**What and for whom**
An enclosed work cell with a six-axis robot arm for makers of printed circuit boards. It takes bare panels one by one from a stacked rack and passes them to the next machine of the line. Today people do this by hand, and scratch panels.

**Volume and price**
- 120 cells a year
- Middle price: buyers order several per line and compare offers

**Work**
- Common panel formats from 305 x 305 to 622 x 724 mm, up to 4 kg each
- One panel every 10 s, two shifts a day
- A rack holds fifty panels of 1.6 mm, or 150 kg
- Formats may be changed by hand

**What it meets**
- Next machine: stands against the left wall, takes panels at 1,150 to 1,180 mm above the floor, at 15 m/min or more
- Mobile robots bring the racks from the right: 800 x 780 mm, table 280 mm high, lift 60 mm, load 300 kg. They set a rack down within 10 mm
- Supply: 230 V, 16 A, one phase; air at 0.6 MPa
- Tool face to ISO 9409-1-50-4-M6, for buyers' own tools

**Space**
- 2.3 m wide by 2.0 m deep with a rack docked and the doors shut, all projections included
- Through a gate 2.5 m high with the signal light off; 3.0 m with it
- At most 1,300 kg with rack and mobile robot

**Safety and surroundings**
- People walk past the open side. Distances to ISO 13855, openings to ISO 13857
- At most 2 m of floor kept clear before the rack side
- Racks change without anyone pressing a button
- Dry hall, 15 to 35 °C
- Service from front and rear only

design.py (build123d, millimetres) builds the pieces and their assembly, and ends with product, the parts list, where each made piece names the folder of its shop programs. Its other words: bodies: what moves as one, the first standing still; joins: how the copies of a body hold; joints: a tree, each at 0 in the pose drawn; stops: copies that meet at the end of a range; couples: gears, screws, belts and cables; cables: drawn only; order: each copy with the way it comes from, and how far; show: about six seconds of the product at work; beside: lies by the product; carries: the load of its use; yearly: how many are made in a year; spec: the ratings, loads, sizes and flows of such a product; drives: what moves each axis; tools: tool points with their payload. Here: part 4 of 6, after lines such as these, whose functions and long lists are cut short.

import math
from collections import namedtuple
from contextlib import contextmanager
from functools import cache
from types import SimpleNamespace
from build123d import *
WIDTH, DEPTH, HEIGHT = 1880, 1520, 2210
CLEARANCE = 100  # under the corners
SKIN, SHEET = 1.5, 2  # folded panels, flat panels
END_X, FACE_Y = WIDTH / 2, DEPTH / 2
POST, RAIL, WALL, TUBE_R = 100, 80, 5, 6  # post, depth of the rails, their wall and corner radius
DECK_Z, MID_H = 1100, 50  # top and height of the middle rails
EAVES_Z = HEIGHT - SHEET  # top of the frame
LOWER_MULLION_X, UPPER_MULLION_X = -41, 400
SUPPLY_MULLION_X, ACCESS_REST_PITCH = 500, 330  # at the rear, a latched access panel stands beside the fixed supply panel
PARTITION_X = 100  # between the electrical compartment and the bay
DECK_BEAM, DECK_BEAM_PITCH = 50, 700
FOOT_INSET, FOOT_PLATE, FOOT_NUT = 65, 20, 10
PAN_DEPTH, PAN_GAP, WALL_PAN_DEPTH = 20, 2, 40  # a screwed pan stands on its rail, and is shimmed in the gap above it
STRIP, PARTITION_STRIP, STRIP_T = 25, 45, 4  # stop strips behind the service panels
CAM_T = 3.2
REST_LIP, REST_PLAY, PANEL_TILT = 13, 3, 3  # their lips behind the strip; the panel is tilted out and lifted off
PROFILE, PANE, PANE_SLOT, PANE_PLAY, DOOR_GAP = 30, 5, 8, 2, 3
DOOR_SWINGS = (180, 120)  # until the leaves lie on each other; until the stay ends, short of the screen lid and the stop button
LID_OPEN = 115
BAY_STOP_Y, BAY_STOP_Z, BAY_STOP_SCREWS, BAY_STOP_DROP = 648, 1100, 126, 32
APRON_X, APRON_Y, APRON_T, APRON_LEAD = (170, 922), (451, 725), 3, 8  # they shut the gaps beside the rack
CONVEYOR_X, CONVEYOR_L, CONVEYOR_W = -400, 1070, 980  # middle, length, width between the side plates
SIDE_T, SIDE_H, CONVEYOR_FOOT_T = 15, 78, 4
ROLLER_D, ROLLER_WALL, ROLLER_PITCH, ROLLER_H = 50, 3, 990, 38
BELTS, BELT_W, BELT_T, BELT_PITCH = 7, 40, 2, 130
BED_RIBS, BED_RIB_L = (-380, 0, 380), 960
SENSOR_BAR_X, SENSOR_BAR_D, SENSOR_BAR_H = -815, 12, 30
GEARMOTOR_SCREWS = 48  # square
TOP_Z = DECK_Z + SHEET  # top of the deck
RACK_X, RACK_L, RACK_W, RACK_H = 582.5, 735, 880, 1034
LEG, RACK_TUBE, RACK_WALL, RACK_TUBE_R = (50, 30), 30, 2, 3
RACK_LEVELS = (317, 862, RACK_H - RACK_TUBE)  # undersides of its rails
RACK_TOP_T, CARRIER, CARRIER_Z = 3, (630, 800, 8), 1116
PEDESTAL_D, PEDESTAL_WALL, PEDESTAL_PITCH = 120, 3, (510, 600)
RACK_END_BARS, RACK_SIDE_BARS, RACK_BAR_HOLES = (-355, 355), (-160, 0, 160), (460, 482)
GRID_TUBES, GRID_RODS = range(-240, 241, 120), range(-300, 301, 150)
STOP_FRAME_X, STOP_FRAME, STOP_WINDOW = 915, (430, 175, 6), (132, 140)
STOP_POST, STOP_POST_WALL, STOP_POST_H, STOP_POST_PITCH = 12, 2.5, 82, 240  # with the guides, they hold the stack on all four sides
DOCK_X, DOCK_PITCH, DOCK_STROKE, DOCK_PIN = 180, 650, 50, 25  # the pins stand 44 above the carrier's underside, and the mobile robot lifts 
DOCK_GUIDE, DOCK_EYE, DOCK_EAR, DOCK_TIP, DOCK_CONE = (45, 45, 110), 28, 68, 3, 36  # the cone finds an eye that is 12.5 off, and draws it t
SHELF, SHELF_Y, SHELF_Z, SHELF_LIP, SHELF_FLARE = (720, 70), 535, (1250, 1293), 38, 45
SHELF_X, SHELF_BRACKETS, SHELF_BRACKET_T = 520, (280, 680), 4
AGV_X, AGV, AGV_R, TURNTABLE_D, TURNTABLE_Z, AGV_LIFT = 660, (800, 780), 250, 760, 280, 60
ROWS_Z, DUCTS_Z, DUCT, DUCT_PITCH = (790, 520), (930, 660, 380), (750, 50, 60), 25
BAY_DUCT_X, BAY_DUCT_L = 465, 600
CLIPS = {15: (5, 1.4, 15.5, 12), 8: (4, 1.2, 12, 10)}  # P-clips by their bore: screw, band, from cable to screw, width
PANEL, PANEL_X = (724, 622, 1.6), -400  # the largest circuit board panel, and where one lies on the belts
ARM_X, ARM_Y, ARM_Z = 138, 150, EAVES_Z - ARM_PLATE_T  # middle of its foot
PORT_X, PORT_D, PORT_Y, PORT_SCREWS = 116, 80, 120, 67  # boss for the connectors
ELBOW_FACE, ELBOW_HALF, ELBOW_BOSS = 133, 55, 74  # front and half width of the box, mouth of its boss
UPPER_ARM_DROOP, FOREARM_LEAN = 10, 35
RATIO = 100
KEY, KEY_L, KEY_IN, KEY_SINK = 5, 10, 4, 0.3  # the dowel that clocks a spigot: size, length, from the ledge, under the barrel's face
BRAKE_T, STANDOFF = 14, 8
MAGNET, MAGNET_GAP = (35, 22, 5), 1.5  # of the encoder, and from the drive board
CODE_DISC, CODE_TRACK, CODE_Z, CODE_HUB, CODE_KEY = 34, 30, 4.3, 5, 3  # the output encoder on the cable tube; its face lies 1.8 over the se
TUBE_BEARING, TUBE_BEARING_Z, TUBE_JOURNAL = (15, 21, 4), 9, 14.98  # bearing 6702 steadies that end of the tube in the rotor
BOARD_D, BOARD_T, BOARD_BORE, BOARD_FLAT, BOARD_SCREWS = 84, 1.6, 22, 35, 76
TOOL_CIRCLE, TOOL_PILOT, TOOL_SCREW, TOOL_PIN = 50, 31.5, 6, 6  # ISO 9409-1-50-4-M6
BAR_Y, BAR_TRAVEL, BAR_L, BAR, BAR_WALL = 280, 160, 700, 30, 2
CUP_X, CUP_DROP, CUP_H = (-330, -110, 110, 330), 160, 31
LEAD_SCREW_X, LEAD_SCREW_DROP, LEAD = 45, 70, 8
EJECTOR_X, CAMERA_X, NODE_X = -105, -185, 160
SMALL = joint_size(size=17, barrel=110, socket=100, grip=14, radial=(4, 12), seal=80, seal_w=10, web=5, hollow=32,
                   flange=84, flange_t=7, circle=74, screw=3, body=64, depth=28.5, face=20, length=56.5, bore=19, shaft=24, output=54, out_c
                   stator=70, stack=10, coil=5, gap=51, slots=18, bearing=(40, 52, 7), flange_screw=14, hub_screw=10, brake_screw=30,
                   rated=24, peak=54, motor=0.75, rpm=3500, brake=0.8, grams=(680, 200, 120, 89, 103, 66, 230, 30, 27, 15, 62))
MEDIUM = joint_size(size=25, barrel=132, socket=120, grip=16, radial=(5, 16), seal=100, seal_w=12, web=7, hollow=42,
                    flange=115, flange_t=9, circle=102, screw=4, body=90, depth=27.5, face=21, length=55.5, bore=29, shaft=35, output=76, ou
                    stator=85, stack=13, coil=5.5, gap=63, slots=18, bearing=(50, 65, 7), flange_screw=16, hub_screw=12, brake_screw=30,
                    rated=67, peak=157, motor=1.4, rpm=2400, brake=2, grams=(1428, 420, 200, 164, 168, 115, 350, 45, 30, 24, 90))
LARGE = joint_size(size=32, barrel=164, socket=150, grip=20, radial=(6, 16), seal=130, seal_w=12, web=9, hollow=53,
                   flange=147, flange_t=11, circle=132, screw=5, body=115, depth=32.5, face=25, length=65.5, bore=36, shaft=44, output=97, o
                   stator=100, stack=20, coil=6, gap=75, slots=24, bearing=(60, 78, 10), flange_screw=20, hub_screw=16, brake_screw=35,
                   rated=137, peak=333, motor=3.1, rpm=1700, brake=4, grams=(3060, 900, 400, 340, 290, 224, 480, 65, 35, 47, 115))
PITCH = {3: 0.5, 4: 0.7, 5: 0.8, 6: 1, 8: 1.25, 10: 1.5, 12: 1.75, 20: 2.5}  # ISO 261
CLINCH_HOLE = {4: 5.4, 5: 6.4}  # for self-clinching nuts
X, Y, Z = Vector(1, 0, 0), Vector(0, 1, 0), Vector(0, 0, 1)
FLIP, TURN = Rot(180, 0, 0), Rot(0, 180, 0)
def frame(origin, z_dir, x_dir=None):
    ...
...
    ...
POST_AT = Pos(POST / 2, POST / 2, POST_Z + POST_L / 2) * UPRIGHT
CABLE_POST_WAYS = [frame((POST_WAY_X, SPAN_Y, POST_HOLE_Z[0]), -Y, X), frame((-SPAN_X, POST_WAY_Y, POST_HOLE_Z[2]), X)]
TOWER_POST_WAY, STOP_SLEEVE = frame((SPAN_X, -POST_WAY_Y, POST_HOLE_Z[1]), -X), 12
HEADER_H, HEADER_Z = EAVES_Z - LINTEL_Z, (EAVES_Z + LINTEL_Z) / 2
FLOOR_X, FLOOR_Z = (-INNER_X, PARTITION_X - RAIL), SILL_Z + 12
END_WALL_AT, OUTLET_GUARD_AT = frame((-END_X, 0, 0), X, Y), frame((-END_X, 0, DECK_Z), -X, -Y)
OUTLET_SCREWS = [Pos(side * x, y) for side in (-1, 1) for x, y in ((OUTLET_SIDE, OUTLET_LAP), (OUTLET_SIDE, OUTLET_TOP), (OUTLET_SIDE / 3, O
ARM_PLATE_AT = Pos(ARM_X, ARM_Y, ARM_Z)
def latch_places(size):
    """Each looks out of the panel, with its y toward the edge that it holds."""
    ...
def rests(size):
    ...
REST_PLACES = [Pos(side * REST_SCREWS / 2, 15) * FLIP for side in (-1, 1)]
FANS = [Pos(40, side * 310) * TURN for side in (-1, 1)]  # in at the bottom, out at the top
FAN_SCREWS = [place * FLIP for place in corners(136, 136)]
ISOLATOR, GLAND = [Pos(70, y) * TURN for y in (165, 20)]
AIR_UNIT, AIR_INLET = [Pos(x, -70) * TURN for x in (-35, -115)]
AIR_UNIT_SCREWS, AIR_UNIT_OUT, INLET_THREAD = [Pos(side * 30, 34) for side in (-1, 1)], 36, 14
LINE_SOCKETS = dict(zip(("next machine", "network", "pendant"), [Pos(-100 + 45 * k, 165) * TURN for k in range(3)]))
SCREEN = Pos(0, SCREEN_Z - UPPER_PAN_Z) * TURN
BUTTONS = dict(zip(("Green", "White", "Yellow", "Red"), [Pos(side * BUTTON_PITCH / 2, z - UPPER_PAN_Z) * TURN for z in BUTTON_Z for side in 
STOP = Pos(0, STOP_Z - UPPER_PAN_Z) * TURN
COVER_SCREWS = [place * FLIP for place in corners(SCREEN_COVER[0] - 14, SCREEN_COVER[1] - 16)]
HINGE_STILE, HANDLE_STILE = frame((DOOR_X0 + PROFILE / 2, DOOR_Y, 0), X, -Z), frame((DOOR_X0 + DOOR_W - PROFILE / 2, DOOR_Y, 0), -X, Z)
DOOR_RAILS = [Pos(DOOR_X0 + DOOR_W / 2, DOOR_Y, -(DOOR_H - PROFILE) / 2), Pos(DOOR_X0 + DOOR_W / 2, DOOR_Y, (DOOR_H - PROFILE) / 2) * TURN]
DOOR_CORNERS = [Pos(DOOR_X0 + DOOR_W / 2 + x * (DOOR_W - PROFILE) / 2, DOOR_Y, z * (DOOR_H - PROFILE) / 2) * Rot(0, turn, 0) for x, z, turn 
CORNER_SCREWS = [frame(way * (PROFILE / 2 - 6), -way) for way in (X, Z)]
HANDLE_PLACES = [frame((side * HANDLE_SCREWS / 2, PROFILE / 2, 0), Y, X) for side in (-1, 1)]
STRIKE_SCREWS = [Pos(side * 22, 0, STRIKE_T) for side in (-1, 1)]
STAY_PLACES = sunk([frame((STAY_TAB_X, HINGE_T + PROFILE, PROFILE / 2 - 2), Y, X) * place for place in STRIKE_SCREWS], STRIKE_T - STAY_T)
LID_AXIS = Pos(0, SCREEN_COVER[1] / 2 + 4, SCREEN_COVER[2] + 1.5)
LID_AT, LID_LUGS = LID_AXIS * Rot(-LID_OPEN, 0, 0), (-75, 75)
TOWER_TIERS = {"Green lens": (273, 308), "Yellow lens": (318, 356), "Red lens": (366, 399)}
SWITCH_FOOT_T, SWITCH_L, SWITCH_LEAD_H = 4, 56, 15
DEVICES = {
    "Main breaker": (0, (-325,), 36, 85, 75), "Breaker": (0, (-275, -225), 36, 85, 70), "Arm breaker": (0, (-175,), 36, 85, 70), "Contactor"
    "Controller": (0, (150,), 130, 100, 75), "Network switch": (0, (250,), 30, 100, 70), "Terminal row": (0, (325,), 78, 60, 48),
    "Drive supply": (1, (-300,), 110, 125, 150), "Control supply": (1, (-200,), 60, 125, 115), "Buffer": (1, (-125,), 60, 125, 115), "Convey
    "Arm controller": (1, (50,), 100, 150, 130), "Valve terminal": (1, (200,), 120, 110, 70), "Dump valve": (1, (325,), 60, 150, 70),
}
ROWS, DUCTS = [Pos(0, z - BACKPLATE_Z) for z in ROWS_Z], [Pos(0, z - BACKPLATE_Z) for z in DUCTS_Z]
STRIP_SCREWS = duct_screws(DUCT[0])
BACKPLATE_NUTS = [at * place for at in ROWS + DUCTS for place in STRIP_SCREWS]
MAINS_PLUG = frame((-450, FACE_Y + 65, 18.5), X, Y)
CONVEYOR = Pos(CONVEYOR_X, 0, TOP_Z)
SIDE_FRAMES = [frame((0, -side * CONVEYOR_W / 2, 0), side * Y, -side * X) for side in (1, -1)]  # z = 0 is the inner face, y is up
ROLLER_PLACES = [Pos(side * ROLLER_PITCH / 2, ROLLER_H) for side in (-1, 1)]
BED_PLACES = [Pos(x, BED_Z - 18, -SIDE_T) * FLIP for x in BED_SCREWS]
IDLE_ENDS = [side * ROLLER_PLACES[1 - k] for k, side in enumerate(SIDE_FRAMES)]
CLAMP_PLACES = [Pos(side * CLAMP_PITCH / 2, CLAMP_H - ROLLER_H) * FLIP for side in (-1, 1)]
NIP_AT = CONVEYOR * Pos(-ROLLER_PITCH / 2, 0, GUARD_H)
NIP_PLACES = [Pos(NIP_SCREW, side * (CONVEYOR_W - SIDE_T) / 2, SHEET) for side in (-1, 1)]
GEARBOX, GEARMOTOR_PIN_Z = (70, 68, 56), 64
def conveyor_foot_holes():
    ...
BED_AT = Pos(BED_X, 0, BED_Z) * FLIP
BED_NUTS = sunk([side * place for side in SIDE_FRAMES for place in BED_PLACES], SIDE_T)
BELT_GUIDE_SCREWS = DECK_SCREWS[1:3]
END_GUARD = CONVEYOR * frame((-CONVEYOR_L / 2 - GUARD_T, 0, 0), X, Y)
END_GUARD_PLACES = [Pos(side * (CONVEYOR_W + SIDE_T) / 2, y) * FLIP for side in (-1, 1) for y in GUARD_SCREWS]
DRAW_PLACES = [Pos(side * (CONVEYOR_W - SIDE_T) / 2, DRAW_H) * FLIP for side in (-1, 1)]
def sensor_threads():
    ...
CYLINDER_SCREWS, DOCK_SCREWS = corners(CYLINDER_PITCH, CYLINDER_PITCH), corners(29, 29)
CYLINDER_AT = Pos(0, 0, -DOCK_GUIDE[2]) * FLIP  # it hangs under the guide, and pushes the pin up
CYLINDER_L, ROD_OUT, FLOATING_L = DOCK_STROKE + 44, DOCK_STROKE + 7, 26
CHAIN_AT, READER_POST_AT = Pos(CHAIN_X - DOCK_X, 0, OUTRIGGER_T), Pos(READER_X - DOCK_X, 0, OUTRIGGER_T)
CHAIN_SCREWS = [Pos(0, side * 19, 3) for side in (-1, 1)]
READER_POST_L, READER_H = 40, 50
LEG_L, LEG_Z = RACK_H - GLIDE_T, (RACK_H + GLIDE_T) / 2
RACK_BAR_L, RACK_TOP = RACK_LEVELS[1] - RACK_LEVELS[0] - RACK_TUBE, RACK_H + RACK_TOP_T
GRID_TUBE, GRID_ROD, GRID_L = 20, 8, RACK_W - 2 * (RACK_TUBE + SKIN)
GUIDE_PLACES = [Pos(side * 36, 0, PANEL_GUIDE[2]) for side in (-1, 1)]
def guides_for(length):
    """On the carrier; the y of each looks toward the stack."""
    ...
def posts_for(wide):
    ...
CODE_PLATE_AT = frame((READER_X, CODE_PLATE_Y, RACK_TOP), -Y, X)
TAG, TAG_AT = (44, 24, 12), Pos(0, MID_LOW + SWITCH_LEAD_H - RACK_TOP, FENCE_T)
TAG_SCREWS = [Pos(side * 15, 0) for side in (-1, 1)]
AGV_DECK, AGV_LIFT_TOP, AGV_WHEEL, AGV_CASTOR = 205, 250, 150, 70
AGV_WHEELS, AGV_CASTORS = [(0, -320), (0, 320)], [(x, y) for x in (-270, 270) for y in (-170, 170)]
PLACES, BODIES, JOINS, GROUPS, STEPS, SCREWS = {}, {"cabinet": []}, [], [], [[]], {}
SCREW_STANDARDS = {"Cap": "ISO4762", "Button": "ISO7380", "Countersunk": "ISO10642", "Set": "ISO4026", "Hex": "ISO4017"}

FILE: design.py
def xyz(vector):
    return [round(value, 4) + 0.0 for value in vector]


def axis(place):
    return Plane(place).z_dir


def step(copies, way):
    """way: the straight move from the place outward, or a list of such moves."""
    moves = {"path": [xyz(move) for move in way]} if isinstance(way, list) else {"from": xyz(way.normalized()), "travel": round(way.length, 1)}
    STEPS[-1].append({"put": list(copies), **moves})


def put(piece, place, way=None, body="cabinet", **joins):
    """Adds a copy. A number as way is a move along the copy's own z. Each further keyword is a kind of join, with the copies that it joins to."""
    PLACES.setdefault(piece, []).append(place)
    copy = f"{piece}-{len(PLACES[piece])}"
    BODIES.setdefault(body, []).append(copy)
    JOINS.extend([copy, other, how] for how, others in joins.items() for other in ([others] if isinstance(others, str) else others))
    if way is not None:
        step([copy], axis(place) * way if isinstance(way, (int, float)) else way)
    return copy


def put_all(piece, places, travel, body="cabinet", then=(), **joins):
    """Copies that come along their own z; those that come the same way share a step. then: the further moves outward."""
    ways = {}
    for place in places:
        ways.setdefault(tuple(xyz(axis(place))), []).append(put(piece, place, None, body, **joins))
    for way, copies in ways.items():
        step(copies, [Vector(way) * travel, *then] if then else Vector(way) * travel)
    return [copy for copies in ways.values() for copy in copies]


def unit(place, way, *parts):
    """The parts of a bought unit, as piece or (piece, body)."""
    copies = [put(part, place) if isinstance(part, str) else put(part[0], place, None, part[1]) for part in parts]
    step(copies, axis(place) * way if isinstance(way, (int, float)) else way)
    return copies


def screws(kind, d, length, places, body="cabinet", at=Location(), then=()):
    """Those of the arm, the gripper, the conveyor, the docks and the latches go in with thread locker."""
    piece = f"{kind} screw M{d}x{length}"
    SCREWS[piece] = {"bought": f"{SCREW_STANDARDS[kind]} M{d}x{length}"}
    return put_all(piece, sunk([at * place for place in places], 0.3 * (kind == "Countersunk")), length + 2, body, then)


def clinch_nuts(sheet, places, thick=SKIN, d=5):
    """Behind holes whose places lie on the sheet's face."""
    put_all(f"Clinch nut M{d}", [place * FLIP for place in sunk(places, thick)], 5, press=sheet)


def earth_stud(place, sheet):
    put("Earth stud", place, 20, weld=sheet)
    put("Ring terminal", place * Pos(0, 0, 1), 20)
    put("Lock nut M5", place * Pos(0, 0, 2), 20)


def screw_pan(at, places, then=()):
    screws("Button", 5, 8, places[-1], at=at, then=then)
    step([put("Shim", at * place) for place in sunk(places[1], SKIN)], axis(at) * 70)
    screws("Button", 5, 10, places[1], at=at, then=then)


def clip_row(row, length=8):
    bore, places = CLIP_ROWS[row]
    d, band, *_ = CLIPS[bore]
    inward = [Y * -150] if row == "roof rail" else []
    put_all(f"Cable clip {bore}", places, 30, then=inward)
    screws("Button", d, length, sunk(clip_screws(row), -2 * band), then=[Z * -20, *inward] if inward else [])


def lay_duct(at, length, screw, way=80):
    duct = put(f"Wire duct {length}", at, way)
    screws("Button", 4, screw, sunk(duct_screws(length), -2), at=at)
    put(f"Duct lid {length}", at, way, clamp=duct)


@contextmanager
def group(name, way):
    """What is put within is built on the bench, and comes in as one."""
    STEPS.append([])
    yield
    GROUPS.append({"group": name, "steps": STEPS.pop()})
    step(["@" + name], way)


def weld_frame():
    post_at = {"Post": (FRONT_LEFT, REAR_RIGHT), "Tower post": (FRONT_RIGHT,), "Cable post": (REAR_LEFT,)}
    front_left, rear_right, front_right, rear_left = posts = [put(piece, corner * POST_AT) for piece, corners_ in post_at.items() for corner in corners_]
    step(posts, Z * 100)
    rails = {}
    for name, turn, out, ends in (("Front", Location(), -Y, (front_left, front_right)), ("Rear", AROUND, Y, (rear_right, rear_left))):
        sill, rail, lintel, eaves = rails[name] = [put(piece, turn * at, out * 150, weld=ends) for piece, at in
                                                   (("Sill" if name == "Front" else "Rear sill", FRONT_SILL), (f"{name} rail", FRONT_MID), (f"{name} lintel", FRONT_LINTEL), ("Roof rail", FRONT_EAVES))]
        for x in [LOWER_MULLION_X] + [SUPPLY_MULLION_X] * (name == "Rear"):
            put("Lower mullion", turn * Pos(x, -RAIL_Y, LOWER_Z) * UPRIGHT, out * 150, weld=(sill, rail))
        put("Header", turn * front(0, HEADER_Z) * TURN, out * 100, weld=(lintel, eaves))
        put("Partition strip", frame((PARTITION_X, out.Y * (INNER_Y + PARTITION_STRIP / 2), LOWER_Z), -X, Z), out * 150, weld=(sill, rail))
        for size in [size for side, size in SERVICE_PANELS if side == name.lower()]:
            left, right = OPENINGS[size]
            for x in (left + (STRIP + 1) / 2, right - (STRIP + 1) / 2):
                put("Upright strip", turn * front(x, LOWER_Z) * TURN * Pos(0, 0, PAN_DEPTH) * Rot(0, 0, 90), out * 100, weld=(sill, rail))
            for z, member in ((SILL_TOP + STRIP / 2, sill), (MID_LOW - STRIP / 2, rail)):
                put(f"{size.title()} strip", turn * front((left + right) / 2, z) * TURN * Pos(0, 0, PAN_DEPTH), out * 100, weld=member)
    sills, mids, _, eaves = zip(rails["Front"], rails["Rear"])
    put("Upper mullion", UPPER_MULLION, Y * -150, weld=rails["Front"][1:3])
    left = [put(piece, at, X * -150, weld=(front_left, rear_left)) for piece, at in (("End sill", LEFT_SILL), ("End rail", LEFT_MID), ("End lintel", LEFT_LINTEL), ("End roof rail", LEFT_EAVES))]
    right = [put(piece, AROUND * at, X * 150, weld=(front_right, rear_right)) for piece, at in (("End lintel", LEFT_LINTEL), ("End roof rail", LEFT_EAVES))]
    inner_sill = put("Partition sill", PARTITION_SILL, Z * -200, weld=sills)
    inner_rail = put("Partition rail", PARTITION_RAIL, Z * 100, weld=mids)
    put("Floor", Pos(0, 0, FLOOR_Z), Z * -100, weld=(*sills, left[0], inner_sill))
    for at in DECK_BEAMS:
        put("Deck beam", at, Z * 100, weld=mids)
    for at, ends in zip(BACKPLATE_RAILS, ((left[0], inner_sill), (left[1], inner_rail))):
        put("Backplate rail", at, X * -1100, weld=ends)
    for at, bolts in zip(ARM_BEAMS, (ARM_PLATE_BOLTS[:3], ARM_PLATE_BOLTS[3:])):
        put_all("Beam sleeve", bolts, 100, weld=put("Arm beam", at, Z * 150, weld=eaves))
    with group("end wall", X * -100):
        clinch_nuts(put("End wall", END_WALL_AT, 50, weld=left[2:]), [OUTLET_GUARD_AT * place for place in OUTLET_SCREWS], SHEET)
    put("Bay header", frame((END_X, 0, HEADER_Z), -X, Y), X * 100, weld=right)
    for corner, post in zip((FRONT_LEFT, REAR_RIGHT, FRONT_RIGHT, REAR_LEFT), posts):
        put("Foot plate", corner * Pos(0, 0, CLEARANCE + FOOT_NUT), Z * -100, weld=post)
    put("Corner cover", REAR_RIGHT, Z * HEIGHT, weld=rails["Rear"] + right)
    put("Corner cover", REAR_LEFT, Z * HEIGHT, weld=rails["Rear"] + left)
    with group("hinge corner", Z * HEIGHT):
        clinch_nuts(put("Hinge corner cover", FRONT_LEFT, 100, weld=rails["Front"] + left), hinge_places(DOORS[0], -1))
    with group("bay corner", Z * HEIGHT):
        clinch_nuts(put("Bay corner cover", FRONT_RIGHT, 100, weld=rails["Front"] + right), [BAY_STOP * place for place in BAY_STOP_PLACES])


def dress_frame():
    """After its threads are cut and its coat is baked."""
    for place in sunk(CABLE_POST_WAYS + [TOWER_POST_WAY], WALL):
        put("Post grommet", place, [axis(place) * 40, Y * math.copysign(100, -place.position.Y)])
    put("Stop sleeve", BAY_STOP, 50, press="Bay corner cover-1")
    for k, corner in enumerate((FRONT_LEFT, FRONT_RIGHT, REAR_RIGHT, REAR_LEFT), 1):
        with group(f"foot {k}", Z * -100):
            unit(corner * FOOT, -100, "Foot stud", "Foot pad")
            put("Foot nut", corner * FOOT * Pos(0, 0, CLEARANCE), 70)
    for place in [rail for _, rail in STRAPS.values()] + [ROW_EARTH, CORD_EARTH]:
        put("Ring terminal", place, axis(place) * 80)
        screws("Button", 5, 8, sunk([place], -1), then=[axis(place) * 70])
    for row in CLIP_ROWS:
        if row in RAILS:
            clip_row(row)
    lay_duct(BAY_DUCT, BAY_DUCT_L, 8)
    lay_duct(SUPPLY_DUCT, DUCT[0], 8, [X * 30, Z * 150, X * -300])


def fit_compartment():
    with group("backplate", [Y * -1, X * -1100]):
        clinch_nuts(put("Backplate", BACKPLATE_FACE * Pos(0, 0, -SHEET), 50), [BACKPLATE_FACE * place for place in BACKPLATE_NUTS], SHEET, 4)
        rails = put_all("Mounting rail", [BACKPLATE_FACE * row for row in ROWS], 20)
        screws("Button", 4, 6, [row * place for row in ROWS for place in sunk(STRIP_SCREWS, -1)], at=BACKPLATE_FACE)
        for name, (row, places, *_) in DEVICES.items():
            for x in places:
                put(name, BACKPLATE_FACE * ROWS[row] * Pos(x, 0), X * DUCT[0] * 1.2, clamp=rails[row])
        for duct in DUCTS:
            lay_duct(BACKPLATE_FACE * duct, DUCT[0], 6)
    screws("Button", 5, 8, BACKPLATE_SCREWS, at=BACKPLATE_FACE)
    for (side, size), at in SERVICE_PANELS.items():
        latches = [at * place for place in latch_places(size)]
        heel = at * frame((0, PAN_GAP - LOWER_H / 2, PAN_DEPTH), -X)
        with group(f"{side} {size} panel", [Z * (REST_LIP + 2) - axis(at) * 0.5, axis(at) * -100]):
            earth_stud(STRAPS[side, size][0], put(f"{size.title()} panel", at, 50))
            put_all("Panel rest", [at * rest for rest in rests(size)], 50)
            screws("Button", 3, 5, sunk([rest * place for rest in rests(size) for place in REST_PLACES], -SKIN), at=at)
            put_all("Latch", latches, 40)
            put_all("Latch nut", sunk(latches, SKIN + 5), -40)
        STEPS[-1][-1]["turn"] = {"at": xyz(heel.position), "axis": xyz(axis(heel)), "angle": PANEL_TILT}
        for place in sunk(latches, PAN_DEPTH + STRIP_T):
            put("Latch cam", place, [axis(at) * 4, Plane(place).y_dir * -45, axis(at) * 120])
        screws("Button", 5, 8, [place * FLIP for place in sunk(latches, PAN_DEPTH + STRIP_T + CAM_T)], then=[axis(at) * 120])
    with group("end panel", X * -200):
        earth_stud(STRAPS["end"][0], put("End panel", END_PANEL_AT, 50))
    screw_pan(END_PANEL_AT, END_PANEL_SCREWS)
    with group("supply panel", Y * 200):
        sheet, air = put("Supply panel", SUPPLY_PANEL_AT, 50), SUPPLY_PANEL_AT * AIR_UNIT
        earth_stud(STRAPS["supply"][0], sheet)
        clinch_nuts(sheet, [air * place for place in AIR_UNIT_SCREWS])
        put("Air unit", air, 40)
        screws("Button", 5, 8, sunk(AIR_UNIT_SCREWS, -2), at=air)
        put_all("Filter fan", [SUPPLY_PANEL_AT * fan for fan in FANS], 80)
        screws("Button", 4, 8, sunk([fan * place for fan in FANS for place in FAN_SCREWS], -SKIN), at=SUPPLY_PANEL_AT)
        put("Isolator handle", SUPPLY_PANEL_AT * ISOLATOR, 40)
        put("Isolator", SUPPLY_PANEL_AT * ISOLATOR, -60)
        for piece, nut, at in [("Cable gland", "Connector nut", GLAND), ("Air inlet", "Air inlet nut", AIR_INLET)] + [("Line socket", "Connector nut", at) for at in LINE_SOCKETS.values()]:
            put(piece, SUPPLY_PANEL_AT * at, 40)
            put(nut, SUPPLY_PANEL_AT * at * Pos(0, 0, -SKIN - 4), -40)
    screw_pan(SUPPLY_PANEL_AT, SUPPLY_PANEL_SCREWS, [Y * -150, X * WIDTH])
    put("Mains plug", MAINS_PLUG, Y * 100)
    with group("partition", [X * 15, Z * HEIGHT]):
        earth_stud(STRAPS["partition"][0], put("Partition", PARTITION_AT, 50))
    screws("Button", 5, 8, PARTITION_SCREWS["sill"][:1], at=PARTITION_AT)
    clip_row("partition foot", 10)
    with group("bay cover", [X * 2, Z * -60, X * 30, Z * -DECK_Z]):
        put("Bay cover", BAY_COVER_AT, 50)
        put("Entry grommet", BAY_COVER_AT * ENTRY, 50)
        put("Deck grommet", BAY_COVER_AT * DOCK_WAY, 50)
    screws("Button", 5, 10, sunk(PARTITION_SCREWS["rail"][:1], -SHEET), at=PARTITION_AT)
    clip_row("partition", 12)
    put("Grommet", PARTITION_AT * Pos(*PARTITION_WAY), 20)
    put("Deck", Pos(0, 0, DECK_Z), [Z * 2, X * 60, Y * -DEPTH])
    put_all("Deck grommet", [Pos(x, y, DECK_Z) for x, y in DECK_WAYS], 20)
    put_all("Belt guide", sunk(DECK_BEAMS, -DECK_BEAM / 2 - SHEET), 50)
    screws("Button", 5, 10, [beam * place * Pos(0, 0, SHEET * (place in BELT_GUIDE_SCREWS)) for beam in DECK_BEAMS for place in DECK_SCREWS])


DOCK_NAMES = ("front dock", "rear dock")
DRIVE_END = CONVEYOR * SIDE_FRAMES[1] * ROLLER_PLACES[1]
GEARMOTOR_AT = DRIVE_END * Pos(0, 0, -SIDE_T) * TURN
SENSOR_AT = Pos(SENSOR_BAR_X, 0, TOP_Z + SIDE_H + SENSOR_BAR_H)

BELT_Z = TOP_Z + ROLLER_H + ROLLER_D / 2 + BELT_T


def clamp_take_up(at):
    seats = sunk([at * place for place in CLAMP_PLACES], -SIDE_T)
    put_all("Clamp washer", seats, 10)
    screws("Button", 6, 30, sunk(seats, -1.6))


def fit_deck():
    for name, at in zip(DOCK_NAMES, DOCKS):
        with group(name, [Z * 10, X * 1000]):
            body, rod = unit(at * CYLINDER_AT, 60, "Dock cylinder", ("Dock rod", name))
            put("Floating joint", at * CYLINDER_AT * Pos(0, 0, -ROD_OUT), -20, name)
            put("Dock pin", at * CYLINDER_AT * Pos(0, 0, -ROD_OUT - FLOATING_L), -20, name)
            put("Dock guide", at * Pos(0, 0, -DOCK_GUIDE[2]), 180)
            screws("Cap", 5, 110, sunk(CYLINDER_SCREWS, -CYLINDER_L), at=at * CYLINDER_AT)
            put("Dock plate", at, 70)
            screws("Countersunk", 5, 20, sunk(DOCK_SCREWS, -OUTRIGGER_T), at=at)
        screws("Button", 5, 16, DOCK_PLATE_SCREWS, at=at)
        JOINTS.append({"name": name, "type": "slide", "on": "cabinet", "moves": name, "at": xyz(at.position), "axis": [0, 0, -1], "range": [0, DOCK_STROKE]})
        DRIVES.append({"joint": name, "by": [body, rod], "rated": 415, "peak": 483, "speed": 100})  # pulling and pushing, at 0.6 MPa
        STOPS.extend({"joint": name, "at": end, "between": [rod, body]} for end in (0, DOCK_STROKE))
    with group("conveyor", [Z * 80, X * 135, Y * -DEPTH]):
        sides, take_ups = [[CONVEYOR * place for place in places] for places in (SIDE_FRAMES, IDLE_ENDS)]
        put("Drive side plate", sides[1], 50)
        put("Take-up block", take_ups[1], 50)
        clamp_take_up(take_ups[1])
        for body, shell, seats, last in (("idle roller", "Idle roller tube", sunk(take_ups, -SIDE_T), "Idle stub"), ("drive roller", "Roller tube", [side * place for side, place in zip(sides, ROLLER_PLACES)], "Drive stub")):
            ends = [seat * TURN for seat in seats]
            with group(body, Y * -150):
                shell = put(shell, seats[1] * Pos(0, 0, seats[1].position.Y), 50, body)
                journals = [put(piece, end, 40, body, weld=shell) for end, piece in zip(ends, ("Idle stub", last))]
                for end, journal in zip(ends, journals):
                    inner, _ = unit(end, 120, ("Roller bearing inner", body), "Roller bearing outer")
                    JOINS.append([inner, journal, "press"])
        with group("bed", Z * 80):
            bed = put("Slider bed", CONVEYOR * BED_AT, 50)
            put_all("Bed rib", [CONVEYOR * BED_AT * Pos(x, 0, SKIN + RACK_TUBE / 2) * ALONG_Y for x in BED_RIBS], 50, weld=bed)
            clinch_nuts(bed, [CONVEYOR * place for place in BED_NUTS])
        screws("Button", 5, 20, BED_PLACES, at=sides[1])
        for k in reversed(range(BELTS)):
            put("Belt", CONVEYOR * Pos(0, (k - BELTS // 2) * BELT_PITCH, ROLLER_H), Y * -CONVEYOR_L)
        put("Take-up block", take_ups[0], -50)
        put("Nip plate", NIP_AT, Y * -CONVEYOR_L)
        put("Side plate", sides[0], -50)
        screws("Button", 5, 20, BED_PLACES, at=sides[0])
        put("End guard", END_GUARD, -50)
        screws("Button", 5, 12, END_GUARD_PLACES, at=END_GUARD)
        screws("Hex", 5, 40, DRAW_PLACES, at=END_GUARD)
        clamp_take_up(take_ups[0])
        put("Nip comb", NIP_AT * AROUND, 50)
        screws("Button", 4, 10, [turn * place for turn in (Location(), AROUND) for place in NIP_PLACES], at=NIP_AT)
        for turn in (Location(), AROUND):
            for side in (-1, 1):
                at = CONVEYOR * turn * Pos(side * DECK_BEAM_PITCH / 2, CONVEYOR_W / 2 + SIDE_T)
                put("Conveyor foot", at, Plane(at).y_dir * 50)
                screws("Button", 6, 16, [hole.at for hole in conveyor_foot_holes()[1:]], at=at)
        unit(GEARMOTOR_AT, 120, "Gearmotor", ("Gearmotor hub", "drive roller"))
        screws("Cap", 5, 70, corners(GEARMOTOR_SCREWS, GEARMOTOR_SCREWS, GEARBOX[2]), at=GEARMOTOR_AT)
        put("Dowel 4x24", GEARMOTOR_AT * frame((-12, 0, GEARMOTOR_PIN_Z), X), 40, "drive roller", press=journal)
        blocks = [Pos(SENSOR_BAR_X, side * (CONVEYOR_W + SIDE_T) / 2, TOP_Z + SIDE_H) for side in (-1, 1)]
        with group("sensor bar", Z * 80):
            bar = put("Sensor bar", SENSOR_AT * Rot(90, 0, 0), 50)
            put("Panel sensor", SENSOR_AT, Y * CONVEYOR_W)
            put_all("Cable tie", [SENSOR_AT * Pos(0, y) * Rot(90, 0, 0) for y in (-140, -400)], 400, tie=bar)
            screws("Set", 5, 6, [hole.at for hole in sensor_threads()], at=SENSOR_AT)
            for side, at in zip((-1, 1), blocks):
                put("Bar block", at, Y * side * 40)
            screws("Set", 5, 8, [at * Pos(0, 0, SENSOR_BAR_H + SENSOR_BAR_D / 2 + 8) for at in blocks])
        screws("Cap", 5, 55, [at * Pos(x, 0, 45) for at in blocks for x in (-14, 14)])
    screws("Button", 5, 12, sunk([beam * place for beam in DECK_BEAMS for place in CONVEYOR_FEET], -CONVEYOR_FOOT_T))


Joint = namedtuple("Joint", "name j link hub seat angle range speed")
AXES = [Joint("J1", LARGE, "shoulder", SHOULDER_HUB, SHOULDER_SEAT, 0, (-260, 80), 102),
        Joint("J2", LARGE, "upper arm", UPPER_ARM_HUB_FRAME, UPPER_ARM_SEAT, 90 + UPPER_ARM_DROOP + SHOULDER_TURN, (-65, 180), 102),
        Joint("J3", MEDIUM, "elbow", ELBOW_HUB, ELBOW_SEAT, FOREARM_LEAN - UPPER_ARM_DROOP - 90, (-330, 100), 144),
        Joint("J4", SMALL, "forearm", FOREARM_HUB, FOREARM_SEAT, 0, (-190, 190), 210),
        Joint("J5", SMALL, "wrist", WRIST_HUB, WRIST_SEAT, FOREARM_LEAN - 180, (-160, 90), 210),
        Joint("J6", SMALL, "gripper", Location(), Pos(0, 0, FLANGE_Z) * FLIP, 90, (-360, 360), 210)]
SEATS, LINKS = [ARM_FOOT * BASE_SEAT], []
for joint in AXES:
    LINKS.append(SEATS[-1] * Rot(0, 0, joint.angle) * joint.hub.inverse())
    SEATS.append(LINKS[-1] * joint.seat)
GRIPPER = SEATS.pop()
TOOL_PLUGS = [GRIPPER * Pos(NODE_X, 0, GRIPPER_LOW) * place for place in TOOL_SOCKETS]
HOLDERS = ["cabinet"] + [joint.link for joint in AXES]
LINK_PIECES = [("Shoulder", SHOULDER_SOCKETS), ("Upper arm", UPPER_ARM_SOCKETS), ("Elbow", ELBOW_SOCKETS), ("Forearm", FOREARM_SOCKETS), ("Wrist", WRIST_SOCKETS), ("Tool flange", [FLANGE_SOCKET])]
DRIVES, COUPLES, JOINTS, STOPS = [], [], [], []


def socket_screws(socket, link, body):
    screws("Countersunk", *socket.j.radial, socket_places(socket), body, link)


def hinge(name, on, moves, at, **more):
    JOINTS.append({"name": name, "type": "hinge", "on": on, "moves": moves, "at": xyz(at.position), "axis": xyz(axis(at)), **more})


def build_cartridge(joint, seat, holder):
    j, spinning, size = joint.j, f"{joint.name} rotor", joint.j.size
    output = seat * Rot(0, 0, joint.angle)
    with group(f"{joint.name} cartridge", axis(seat) * 200):
        reducer = [put(f"Reducer housing {size}", seat, None, holder), put(f"Reducer output {size}", output, None, joint.link), put(f"Wave generator {size}", seat, None, spinning)]
        step(reducer, axis(seat) * 80)
        shaft = put(f"Rotor shaft {size}", seat, -40, spinning)
        screws("Cap", j.in_screw, 8, input_places(j, j.input_z - 4), spinning, seat)
        rotor = put(f"Rotor {size}", seat, -80, spinning, glue=shaft)
        housing = put(f"Motor housing {size}", seat, -140, holder)
        screws("Cap", j.screw, j.flange_screw, flange_places(j, j.flange_t), holder, seat)
        stator, _ = unit(seat, -80, (f"Stator {size}", holder), (f"Windings {size}", holder))
        inner, outer = unit(seat * Pos(0, 0, j.brake_z + 2), -50, (f"Rotor bearing inner {size}", spinning), (f"Rotor bearing outer {size}", holder))
        put("Lead sleeve", seat * lead_place(j), 20, holder, press=put(f"End shield {size}", seat, -50, holder, glue=outer))
        _, disc = unit(seat, -40, (f"Brake {size}", holder), (f"Brake disc {size}", spinning))
        JOINS.extend([[stator, housing, "glue"], [inner, shaft, "press"], [disc, shaft, "press"]])
        screws("Cap", 3, j.brake_screw, brake_places(j, j.brake_z - BRAKE_T), holder, seat)
        magnet = put(f"Encoder ring {size}", seat, -20, spinning, glue=shaft)
        board = seat * board_frame(j)
        put_all("Standoff", [board * place for place in board_places(-STANDOFF)], 20, holder)
        put("Drive board", board, 20, holder)
        screws("Cap", 3, 6, board_places(BOARD_T), holder, board)
    hinge(joint.name, holder, joint.link, seat, range=list(joint.range))
    hinge(spinning, holder, spinning, seat)
    COUPLES.append({"follows": spinning, "drive": joint.name, "ratio": -RATIO, "between": [reducer[2], reducer[1]], "unit": True})
    DRIVES.append({"joint": joint.name, "by": [stator, rotor], "rated": j.rated, "peak": j.peak, "speed": joint.speed, "brake": True})
    return output, magnet


def keyed_link(piece, at, sockets, body):
    link = put(piece, at, X * 100, body)
    put_all(f"Dowel {KEY}x{KEY_L}", sunk([at * place for place in key_places(*sockets)], KEY_L + KEY_SINK), 20, body, press=link)
    return link


def fit_joint(k, link, at, socket):
    """The cartridge goes into its link on the bench, where its sockets are reached through the link's other mouths."""
    joint, seat, holder = AXES[k], SEATS[k], HOLDERS[k]
    j, (output, magnet) = joint.j, build_cartridge(joint, seat, holder)
    socket_screws(socket, at, holder)
    put(f"Lip seal {j.size}", seat, 30, holder, press=link)
    with group(f"{joint.name} hub", axis(seat) * 160):
        spindle = put(f"Cable tube {j.size}", output, -30, joint.link, glue=put(f"Output hub {j.size}", output, 40, joint.link))
    screws("Cap", j.screw, j.hub_screw, output_places(j, j.face + j.web), joint.link, output)
    back = -axis(seat)
    way = back * 200 if k < 3 else [back * 120, axis(at) * 150] if k == 3 else [back * 25, Plane(at).x_dir * 220]  # straight in, through the elbow's cover, or round a mitre
    _, outer = unit(seat * Pos(0, 0, j.board_z + TUBE_BEARING_Z), way, ("Tube bearing inner", joint.link), ("Tube bearing outer", f"{joint.name} rotor"))
    JOINS.append([outer, magnet, "glue"])
    put("Code disc", output * board_frame(j), way, joint.link, press=spindle)


def build_arm():
    put("Arm plate", ARM_PLATE_AT, 100)
    screws("Cap", 10, 90, ARM_PLATE_BOLTS, then=[Z * -500, X * 1200])
    with group("arm", [Z * -100, X * 540, Z * -400, X * 1000]):
        base = keyed_link("Arm base", ARM_FOOT, BASE_SOCKETS, "cabinet")
        put_all("Dowel 8x24", sunk([ARM_FOOT * place for place in BASE_DOWEL_PLACES], 14), 30, press=base)
        port = ARM_FOOT * BASE_PORT
        with group("connector plate", axis(port) * 40):
            put("Connector plate", port, 20)
            for piece, nut, place in (("Arm connector", "Connector nut", PORT_PLUG), ("Air bulkhead", "Air bulkhead nut", PORT_AIR)):
                put(piece, port * place * Pos(0, 0, CONNECTOR_PLATE_T), 30)
                put(nut, port * place * Pos(0, 0, -4), -20)
        screws("Button", 4, 10, circle(PORT_SCREWS, 4, CONNECTOR_PLATE_T, 45), at=port)
        fit_joint(0, base, ARM_FOOT, *BASE_SOCKETS)
        for k, (joint, seat, (piece, sockets), at) in enumerate(zip(AXES, SEATS, LINK_PIECES, LINKS), 1):
            with group(f"{joint.name} link", axis(seat) * 60):
                link = keyed_link(piece, at, sockets, joint.link)
                if k < len(AXES):
                    fit_joint(k, link, at, sockets[1])
            socket_screws(sockets[0], at, joint.link)
        for joint, (_, sockets), at in zip(AXES, LINK_PIECES, LINKS):
            for mouth in sockets[2:]:
                put("Large cap" if mouth.j is LARGE else "Medium cap", at * mouth.at, 30, joint.link)
                socket_screws(mouth, at, joint.link)
        cover = LINKS[2] * Pos(0, 0, ELBOW_HALF)
        put("Elbow cover", cover, 20, "elbow")
        screws("Button", 4, 8, [Pos(x, y, SHEET) for x, y in ELBOW_COVER_SCREWS], "elbow", cover)
    for place in [ARM_FOOT * bolt for bolt in BASE_BOLT_PLACES]:
        screws("Cap", 10, 30, [place], then=[Y * math.copysign(150, place.position.Y - ARM_Y), Z * 200])


BARS, BAR_JOINTS = {-1: "first cup bar", 1: "second cup bar"}, {-1: "width", 1: "second width"}


def bar_frame(side):
    return GRIPPER * Pos(0, side * BAR_Y, BAR_Z)


def stem_frame(side, x):
    """The barb looks toward the middle."""
    return bar_frame(side) * Pos(x, 0, -BAR_WALL) * Rot(0, 0, 90 + 90 * side)


def build_gripper():
    stepper_at, tail_at = [GRIPPER * place for place in BRACKET_FRAMES]
    with group("gripper", [Z * -6, X * 1600]):
        put("Gripper frame", GRIPPER * Pos(0, 0, GRIPPER_LOW), 20, "gripper")
        adapter = put("Gripper adapter", GRIPPER, 20, "gripper")
        put(f"Dowel {TOOL_PIN}x16", GRIPPER * TOOL_DOWEL.inverse() * Pos(0, 0, ADAPTER_Z - 11), 30, "gripper", press=adapter)
        for piece, (x, _) in UNDER_SCREWS.items():
            put(piece, GRIPPER * Pos(x, 0, GRIPPER_LOW), -80, "gripper")
            screws("Cap", 4, 14, under_places(piece, GRIPPER_TOP), "gripper", GRIPPER)
        for guide in GUIDE_FRAMES:
            at, side = GRIPPER * guide, 1 if guide.position.Y > 0 else -1
            carriage = put("Guide carriage", at * Pos(BAR_TRAVEL / 2, 0), None, BARS[side])
            step([put("Guide rail", at, None, "gripper"), carriage], axis(at) * 20)
            screws("Cap", 3, 10, GUIDE_SCREWS[:-2], "gripper", at)
            screws("Cap", 3, 10, GUIDE_SCREWS[-2:], "gripper", at)
            STEPS[-1][-1]["aside"] = {carriage: xyz(Plane(at).x_dir * -40)}  # slid off the last two holes
            for end, stop in zip((0, BAR_TRAVEL), put_all("Standoff", [at * place for place in GUIDE_STOPS], 20, "gripper")):
                STOPS.append({"joint": BAR_JOINTS[side], "at": end, "between": [carriage, stop]})
        for side, body in BARS.items():
            put("Cup bar", bar_frame(side), -50, body)
            seats = [bar_frame(side) * place * FLIP for place in bar_carriage_places(-BAR_WALL)]
            put_all("Washer", seats, 10, body)  # they keep the screws off the floor of the carriages' threads
            screws("Cap", 3, 5, sunk(seats, -0.5), body)
            stems = [stem_frame(side, x) for x in CUP_X]
            put_all("Cup stem", stems, -60, body)
            put_all("Stem nut", sunk(stems, -BAR_WALL), 20, body)
            for place in sunk(stems, STEM_L):
                unit(place, -20, ("Cup fitting", body), ("Suction cup", body))
        nut_at = {side: GRIPPER * frame((LEAD_SCREW_X, side * (BAR_Y - BAR / 2), -LEAD_SCREW_DROP), -side * Y, side * X) for side in BARS}
        nuts = [put("Lead nut", nut_at[side], None, body) for side, body in BARS.items()]
        motor, spindle = put("Stepper", stepper_at, None, "gripper"), put("Lead screw", stepper_at, None, "width screw")
        step([motor, spindle, *nuts], Z * -100)
        for side, body in BARS.items():
            screws("Cap", 4, 20, [Pos(x, NUT_REACH, NUT_T) for x in NUT_SCREWS], body, nut_at[side])
            put_all("Lock nut M4", [nut_at[side] * Pos(x, NUT_REACH, -BAR_WALL) * FLIP for x in NUT_SCREWS], 10, body, [Z * -40])
        put("Stepper bracket", stepper_at, [axis(stepper_at) * 0.01, Z * 100], "gripper")
        screws("Cap", 3, 6, STEPPER_SCREWS, "gripper", stepper_at)
        with group("tail bearing", axis(tail_at) * -50):
            put("Tail bush", tail_at, 20, "gripper", press=put("Tail bracket", tail_at, -50, "gripper"))
        screws("Button", 4, 10, [at * place for at in (stepper_at, tail_at) for place in BRACKET_SCREWS], "gripper")
    screws("Cap", TOOL_SCREW, 30, [place * FLIP for place in circle(TOOL_CIRCLE, 4, GRIPPER_LOW, 45)], "gripper", GRIPPER, [Z * -70, X * 1200])
    for piece, place in zip(("Tool power plug", "Tool plug"), TOOL_PLUGS):
        put_all(piece, [place], 15, "gripper", [Z * -70, X * 1200])
    for side, body in BARS.items():
        JOINTS.append({"name": BAR_JOINTS[side], "type": "slide", "on": "gripper", "moves": body, "at": xyz(bar_frame(side).position), "axis": xyz(axis(nut_at[side])), "range": [0, BAR_TRAVEL]})
    hinge("width screw", "gripper", "width screw", stepper_at)
    COUPLES.append({"follows": "width screw", "drive": "width", "ratio": -360 / LEAD, "between": [spindle, nuts[0]], "unit": True})
    COUPLES.append({"follows": "second width", "drive": "width screw", "ratio": -LEAD / 360, "between": [nuts[1], spindle], "unit": True})
    DRIVES.append({"joint": "width", "by": [motor, spindle], "rated": 60, "peak": 90, "speed": 80})


def fit_bay():
    for side, at in APRONS.items():
        put("Apron", at, [Y * side * -100, X * 1000])
        screws("Button", 5, 10, sunk(APRON_SCREWS[side], -APRON_T), then=[Y * side * -110, X * 1000])
    with group("reader stand", [Z * 20, X * 1000]):
        put("Reader plate", READER_STAND, 20)
        post = READER_STAND * READER_POST_AT
        put("Reader post", post, 20)
        screws("Cap", 6, 20, [post * Pos(0, 0, -OUTRIGGER_T) * FLIP])
        put("Code reader", post * Pos(0, 0, READER_POST_L), 30)
        put("Cable chain", READER_STAND * CHAIN_AT, 30)
        screws("Button", 4, 10, CHAIN_SCREWS, at=READER_STAND * CHAIN_AT)
    screws("Button", 5, 16, OUTRIGGER_SCREWS, at=READER_STAND)
    for piece, at in (("Rack switch", RACK_SWITCH), ("Release switch", RELEASE_SWITCH)):
        put(piece, at, 20)
        screws("Button", 4, 8, sunk(SWITCH_SCREWS, -SWITCH_FOOT_T), at=at)
    for at in CURTAINS[-1] + CURTAINS[1]:
        put("Light curtain", at, 10)
        screws("Button", 5, 8, CURTAIN_SCREWS, at=at)
    for side, at in SCANNERS.items():
        put("Area scanner", at, [Y * side * -20, X * 200])
        screws("Button", 5, 8, SCANNER_SCREWS, at=at)
    with group("shelves", [Z, Y * -150, X * 1000]):
        feet = put_all("Shelf foot", SHELF_FEET, 20)
        brackets = [put("Shelf bracket", at * frame((-SHELF_BRACKET_T / 2, 0, SHELF_FOOT_T), X, Y), Z * 50, weld=foot) for at, foot in zip(SHELF_FEET, feet)]
        for z in SHELF_Z:
            put("Shelf", Pos(SHELF_X, SHELF_Y, z), Y * -200, weld=brackets)
    screws("Button", 5, 12, [at * place for at in SHELF_FEET for place in SHELF_FOOT_SCREWS])
    step([put("Bay station", BAY_STOP), put("Bay stop", BAY_STOP * Pos(0, -BAY_STOP_DROP))], X * 50)
    screws("Button", 5, 12, sunk(BAY_STOP_PLACES, -8), at=BAY_STOP)


DOOR_NAMES = ("left door", "right door")
SCREEN_AT = FASCIA_AT * SCREEN


def close_cabinet():
    put("Outlet guard", OUTLET_GUARD_AT, 50)
    screws("Button", 5, 12, sunk(OUTLET_SCREWS, -PANE), at=OUTLET_GUARD_AT)
    put("Rear wall", REAR_WALL_AT, -100)
    screw_pan(REAR_WALL_AT, REAR_WALL_SCREWS)
    with group("fascia", Y * -150):
        earth_stud(STRAPS["fascia"][0], put("Fascia", FASCIA_AT, 50))
        JOINS.append([*unit(SCREEN_AT, 60, "Touch panel", "Display"), "glue"])
        rim = put("Screen frame", SCREEN_AT)
        lid = put("Screen lid", SCREEN_AT * LID_AT, None, "screen lid")
        step([rim, lid], Y * -60)
        screws("Button", 4, 10, sunk(COVER_SCREWS, -SKIN), at=SCREEN_AT)
        put("Stop guard", FASCIA_AT * STOP, 20)
        for piece, at in [(f"{colour} button", at) for colour, at in BUTTONS.items()] + [("Stop button", STOP)]:
            put("Contact block", FASCIA_AT * at, -60, clamp=put(piece, FASCIA_AT * at, 60))
    screw_pan(FASCIA_AT, FASCIA_SCREWS)
    hinge("screen lid", "cabinet", "screen lid", SCREEN_AT * LID_AXIS * Rot(0, 90, 0), range=[0, LID_OPEN], holds_by=[rim, lid])
    for name, door, switch_at, swing, up in zip(DOOR_NAMES, DOORS, DOOR_SWITCHES, DOOR_SWINGS, (1, -1)):
        switch = put("Door switch", switch_at, -40)
        screws("Cap", 4, 30, DOOR_SWITCH_SCREWS, at=switch_at)
        along, over = Plane(door).x_dir, axis(door)
        with group(name, Y * -100):
            put("Hinge stile", door * HINGE_STILE, Y * 50, name)
            put("Pane", Pos(0, 0, -PANE_PLAY / 2) * door * Pos(DOOR_X0 + DOOR_W / 2, DOOR_Y + PANE / 2) * Rot(90, 0, 0), along * 50, name)
            put("Handle stile", door * HANDLE_STILE, along * 50, name)
            for side, rail in zip((-1, 1), DOOR_RAILS):
                put("Door rail", door * rail, over * side * 50, name)
            for corner, side in zip(DOOR_CORNERS, (-1, 1, -1, 1)):
                put("Door corner", door * corner, over * side * 50, name)
                screws("Button", 6, 20, CORNER_SCREWS, name, door * corner)
            put("Handle", door * HANDLE_STILE * frame((0, -PROFILE / 2, 0), -Y, X), 50, name)
            screws("Cap", 6, 40, HANDLE_PLACES, name, door * HANDLE_STILE)
            strike_at = door * frame((STRIKE_X, DOOR_Y + PROFILE / 2, up * (DOOR_H - PROFILE) / 2), Y, X)
            strike = put("Door strike", strike_at, 20, name)
            screws("Countersunk", 4, 10, STRIKE_SCREWS, name, strike_at)
            for place in HINGES:
                leaves = unit(door * place, Y * -30, "Fixed leaf", ("Moving leaf", name))
                screws("Countersunk", 5, 14, leaf_screws(1), name, door * place)
        screws("Countersunk", 5, 12, [place * hole for place in HINGES for hole in leaf_screws(-1)], at=door)
        if up < 0:
            stay = put("Door stay", STAY_AT, [Y * 5, Z * -30, Y * 200], name)
            screws("Button", 4, 10, STAY_PLACES, name, STAY_AT)
            pin = put("Stay pin", STAY_SCREW, 25)
        hinge(name, "cabinet", name, door * FLIP, range=[0, swing], holds_by="hand")
        STOPS.extend([{"joint": name, "at": 0, "between": [strike, switch]}, {"joint": name, "at": swing, "between": leaves if up > 0 else [stay, pin]}])
    put("Left roof", AROUND * Pos(0, 0, EAVES_Z), 50)
    with group("right roof", Z * 50):
        half = put("Right roof", Pos(0, 0, EAVES_Z), 50)
        clinch_nuts(half, [TOWER * place for place in TOWER_PLACES], SHEET)
        put("Roof grommet", TOWER * Pos(0, 0, -SHEET), -10, press=half)
    screws("Button", 5, 10, ROOF_SCREWS)
    rings = [put("Tower ring", TOWER * Pos(0, 0, high)) for _, high in list(TOWER_TIERS.values())[:2]]
    step([put(piece, TOWER) for piece in ("Tower base", *TOWER_TIERS, "Tower buzzer")] + rings, Z * 50)
    screws("Button", 5, 10, sunk(TOWER_PLACES, -5), at=TOWER)

RACK, AGV_AT = Pos(RACK_X, 0), Pos(AGV_X, 0)


def roll_in_rack():
    half_x, half_y, rail_y = RACK_L / 2, RACK_W / 2, (RACK_W - RACK_TUBE) / 2 - SKIN
    middles, bar_z = [z + RACK_TUBE / 2 for z in RACK_LEVELS], (RACK_LEVELS[0] + RACK_TUBE + RACK_LEVELS[1]) / 2
    with group("rack", [Z * (TURNTABLE_Z + AGV_LIFT - RACK_LEVELS[0]), X * 1000]):
        feet = {(x, y): RACK * Pos(x * (half_x - LEG[0] / 2), y * (half_y - LEG[1] / 2)) for x in (-1, 1) for y in (-1, 1)}
        legs = {(x, y): put("Rack leg", at * Pos(0, 0, LEG_Z) * Rot(0, 0, 90 + 90 * y) * UPRIGHT) for (x, y), at in feet.items()}
        step(legs.values(), Z * 50)
        ends = {x: [put("Rack end rail", RACK * Pos(x * (half_x - RACK_TUBE / 2), 0, z) * ALONG_Y, X * x * 60, weld=(legs[x, -1], legs[x, 1])) for z in middles] for x in (-1, 1)}
        sides = {y: [put("Rack side rail", RACK * Pos(0, y * rail_y, z), Y * y * 60, weld=(legs[-1, y], legs[1, y])) for z in middles] for y in (-1, 1)}
        grid = [put("Grid tube", RACK * Pos(x, 0, RACK_LEVELS[0] + GRID_TUBE / 2) * ALONG_Y, Z * -400, weld=(sides[-1][0], sides[1][0])) for x in GRID_TUBES]
        for y in GRID_RODS:
            put("Grid rod", RACK * frame((0, y, RACK_LEVELS[0] + GRID_TUBE + GRID_ROD / 2), X), Z * 800, weld=grid[::2])
        for side in (-1, 1):
            for y in RACK_END_BARS:
                put("Rack bar", RACK * Pos(side * (half_x - RACK_TUBE / 2), y, bar_z) * UPRIGHT, X * side * 60, weld=ends[side][:2])
            for x in RACK_SIDE_BARS:
                put("Rack bar", RACK * Pos(x, side * rail_y, bar_z) * UPRIGHT, Y * side * 60, weld=sides[side][:2])
            put("Rack side", RACK * frame((0, side * half_y, bar_z), -side * Y, X), -30, weld=sides[side][:2])
        put("Rack face", RACK * frame((half_x, 0, RACK_LEVELS[1]), X, Y), 30, weld=ends[1][1:])
        top = put("Rack top", RACK * Pos(0, 0, RACK_H), 30, weld=[ends[x][2] for x in ends] + [sides[y][2] for y in sides])
        pedestals = put_all("Pedestal", [RACK * place for place in corners(*PEDESTAL_PITCH, RACK_TOP)], 30, weld=top)
        carrier = RACK * Pos(0, 0, CARRIER_Z)
        table = put("Carrier", carrier, 30, weld=pedestals)
        put("Code plate", CODE_PLATE_AT, Z * 200, weld=top)
        stop = frame((STOP_FRAME_X, 0, RACK_TOP), X, Y)
        put("Stop sheet", stop * Pos(0, 0, -SHEET), Z * 200, weld=(put("Stop frame", stop, Z * 200, weld=top), top))
        put("Side fence", RACK * frame((0, CARRIER[1] / 2 + 9, RACK_TOP), -Y, X), Z * 200, weld=top)
        for corner, at in feet.items():
            put("Rack glide", at, -30, press=legs[corner])
        put("Rack tag", CODE_PLATE_AT * TAG_AT, 20)
        screws("Button", 4, 16, sunk(TAG_SCREWS, -TAG[2]), at=CODE_PLATE_AT * TAG_AT)
        put_all("Panel guide", [carrier * at for at in guides_for(PANEL[0])], 30)
        screws("Cap", 6, 20, [at * place for at in guides_for(PANEL[0]) for place in GUIDE_PLACES], at=carrier)
        put_all("Stop post", [carrier * at for at in posts_for(PANEL[1])], 120)
        screws("Cap", 6, 90, sunk(posts_for(PANEL[1]), -STOP_POST_H), at=carrier)
        put("Board panel", carrier * Pos(0, 0, CARRIER[2]) * ALONG_Y, 150, rests=table)
    STEPS[-1][-1]["aside"] = {copy: [0, 0, -DOCK_STROKE] for name in DOCK_NAMES for copy in BODIES[name]}
    wheels = [put(piece, AGV_AT * frame((x, y, d / 2), Y)) for piece, places, d in (("Drive wheel", AGV_WHEELS, AGV_WHEEL), ("Castor wheel", AGV_CASTORS, AGV_CASTOR)) for x, y in places]
    windows = [put("Scanner window", AGV_AT * end) for end in (Location(), AROUND)]
    step([put(piece, AGV_AT) for piece in ("Mobile robot", "Lift column", "Turntable")] + windows + wheels, X * 1100)


weld_frame()
dress_frame()
fit_compartment()
fit_deck()
build_arm()
build_gripper()
fit_bay()
put("Board panel", Pos(PANEL_X, 0, BELT_Z), [Z, X * -1000], rests=[f"Belt-{k}" for k in range(2, BELTS)])
close_cabinet()
roll_in_rack()
hinge("conveyor", "cabinet", "drive roller", DRIVE_END)
hinge("idle roller", "cabinet", "idle roller", CONVEYOR * SIDE_FRAMES[1] * ROLLER_PLACES[0])
COUPLES.append({"follows": "idle roller", "drive": "conveyor", "between": ["Idle roller tube-1", "Roller tube-1"], "belt": f"Belt-{BELTS // 2 + 1}"})
DRIVES.append({"joint": "conveyor", "by": ["Gearmotor-1", "Gearmotor hub-1"], "rated": 5, "peak": 9, "speed": 640})


# ---------------------------------------------------------------- what each piece is
STEEL, SHEET_STEEL, STAINLESS, ALUMINIUM, CAST = "mild steel S235", "steel DC01", "stainless steel 304", "aluminium 6061-T6", "aluminium A356"
WHITE, ARM_YELLOW, BLACK, GREY, ORANGE = "#f4f4f4 paint", "#c9c42e paint", "#111111 plastic", "#55575a plastic", "#f08a3c plastic"
SIZES = (SMALL, MEDIUM, LARGE)
PIECES = dict(SCREWS)


def made(material, finish, *pieces, **more):
    for piece in pieces:
        PIECES[piece] = {"folder": piece.lower().replace(" ", "_").replace("-", "_"), "material": material, "finish": finish, **more}


def bought(name, **parts):
    """The parts of a unit, each as material, finish, grams and perhaps threads."""
    for piece, (material, finish, grams, *threads) in parts.items():
        PIECES[piece.replace("_", " ")] = {"bought": name, "material": material, "finish": finish, "grams": grams, **({"threads": sum(threads, [])} if threads else {})}


def thread(male, d, start, end, pitch=None, at=Location()):
    return [{"male": male, "d": d, "pitch": pitch or PITCH[d], "from": xyz(at.position + axis(at) * start), "to": xyz(at.position + axis(at) * end)}]


def tapped_in(holes):
    return [{"male": False, "d": hole.d, "pitch": PITCH[hole.d], "from": xyz(hole.at.position), "to": xyz(hole.at.position - axis(hole.at) * hole.depth)} for hole in holes]


made(STEEL, WHITE, "Post", "Tower post", "Cable post", "Sill", "Rear sill", "Front rail", "Rear rail", "Front lintel", "Rear lintel", "Roof rail", "End sill", "End rail", "End lintel", "End roof rail",
     "Partition sill", "Partition rail", "Lower mullion", "Upper mullion", "Deck beam", "Backplate rail", "Arm beam", "Foot plate", "Upright strip", "Partition strip", "Narrow strip", "Wide strip",
     "Access strip", "Arm plate", "Beam sleeve", "Panel rest", "Apron")
made(SHEET_STEEL, WHITE, "Corner cover", "Hinge corner cover", "Bay corner cover", "Header", "Bay header", "End wall", "Floor", "Left roof", "Right roof", "Narrow panel", "Wide panel", "Access panel",
     "Rear wall", "End panel", "Supply panel", "Fascia", "Partition", "Bay cover")
made("galvanised steel DX51D", "zinc steel", "Backplate")
made(STAINLESS, "stainless steel", "Deck", "Slider bed", "Bed rib", "Belt guide", "Roller tube", "Idle roller tube", "Idle stub", "Drive stub", "Shelf", "Shelf bracket", "Shelf foot", "Rack leg", "Rack end rail", "Rack side rail", "Rack bar",
     "Grid tube", "Grid rod", "Rack side", "Rack face", "Rack top", "Pedestal", "Carrier", "Stop frame", "Stop sheet", "Side fence", "Stop post", "Code plate", "End guard", "Nip comb", "Nip plate", "Door stay", "Stepper bracket", "Tail bracket")
made("stainless steel 420", "stainless steel", "Dock pin")
made(ALUMINIUM, "aluminium", "Side plate", "Drive side plate", "Take-up block", "Conveyor foot", "Bar block", "Dock plate", "Dock guide", "Reader plate", "Reader post", "Gripper frame", "Gripper adapter", "Cup bar",
     *[f"{piece} {j.size}" for j in SIZES for piece in ("Motor housing", "End shield", "Output hub", "Cable tube")])
made(ALUMINIUM, "#151515 paint", "Sensor bar")
made("aluminium 6063-T6", "#0c0c0c paint", "Hinge stile", "Handle stile", "Door rail")
made("steel C45", "steel", *[f"Rotor shaft {j.size}" for j in SIZES])
made(CAST, ARM_YELLOW, "Arm base", "Shoulder", "Upper arm", "Elbow", "Forearm", "Wrist")
made(ALUMINIUM, ARM_YELLOW, "Large cap", "Medium cap", "Tool flange")
made("aluminium 5052-H32", ARM_YELLOW, "Elbow cover", "Connector plate")
made("acetal (POM)", "white plastic", "Tail bush")
made("PC", "clear", "Pane", "Outlet guard")
made("FR4", "green", "Drive board")

PIECES.update({"Foot nut": {"bought": "ISO4035 M20"}, "Washer": {"bought": "ISO7089 M3"}, "Clamp washer": {"bought": "ISO7089 M6"}, "Stem nut": {"bought": "ISO4035 M10x1"}, "Roller bearing inner": {"bought": "BEARING 6002"}, "Roller bearing outer": {"bought": "BEARING 6002"},
               **{f"Clinch nut M{d}": {"bought": f"CLINCH M{d}"} for d in CLINCH_HOLE}, **{f"Lock nut M{d}": {"bought": f"ISO10511 M{d}"} for d in (4, 5)},
               **{f"Dowel {size}": {"bought": f"ISO2338 {size}"} for size in ("4x24", "5x10", "6x16", "8x24")}})
for length in (12, 14):  # bright on the dark hinges
    PIECES[f"Countersunk screw M5x{length}"]["finish"] = "stainless steel"
for j in SIZES:
    housing, output, wave, stator, windings, rotor, brake, disc, ring_grams, race, seal = j.grams
    of_size = lambda **parts: {f"{piece} {j.size}": entry for piece, entry in parts.items()}
    bought(f"strain wave reducer, hollow unit {j.size}, {RATIO} to 1, {j.rated} N m, bore {j.bore}",
           **of_size(Reducer_housing=("steel", "steel", housing - output - wave), Reducer_output=("steel", "steel", output, tapped_in(output_threads(j))), Wave_generator=("steel", "steel", wave, tapped_in(input_threads(j)))))
    bought(f"frameless torque motor {j.stator} x {j.stack}, bore {j.rotor}, {j.motor} N m, 48 V",
           **of_size(Stator=("laminated silicon steel", "steel", stator), Windings=("copper, potted", "copper", windings), Rotor=("steel ring with neodymium magnets", "nickel", rotor)))
    bought(f"spring-applied thin brake {j.brake} N m, 24 V 8 W, bore {j.bearing[0] - 2}", **of_size(Brake=("steel", "blackened steel", brake, tapped_in(brake_threads(j))), Brake_disc=("steel", "steel", disc)))
    bought("thin section bearing {} x {} x {}, radial, sealed".format(*j.bearing), **of_size(Rotor_bearing_inner=("bearing steel", "steel", race), Rotor_bearing_outer=("bearing steel", "steel", race)))
    bought("encoder ring, sintered neodymium magnet {} x {} x {}, two poles, on a hub for a bore of {}".format(*MAGNET, j.hollow), **of_size(Encoder_ring=("neodymium magnet on aluminium", "nickel", ring_grams)))
    bought(f"lip seal {j.seal} x {j.socket} x {j.seal_w}, NBR", **of_size(Lip_seal=("rubber NBR", "black rubber", seal)))
bought("thin section bearing {} x {} x {}, radial, sealed".format(*TUBE_BEARING), Tube_bearing_inner=("bearing steel", "steel", 1), Tube_bearing_outer=("bearing steel", "steel", 2.5))
bought(f"reflective absolute code disc {CODE_DISC} on a keyed push-on hub, bore {TUBE_BEARING[0]}", Code_disc=("PC", "#b9bbc0 plastic", 4))
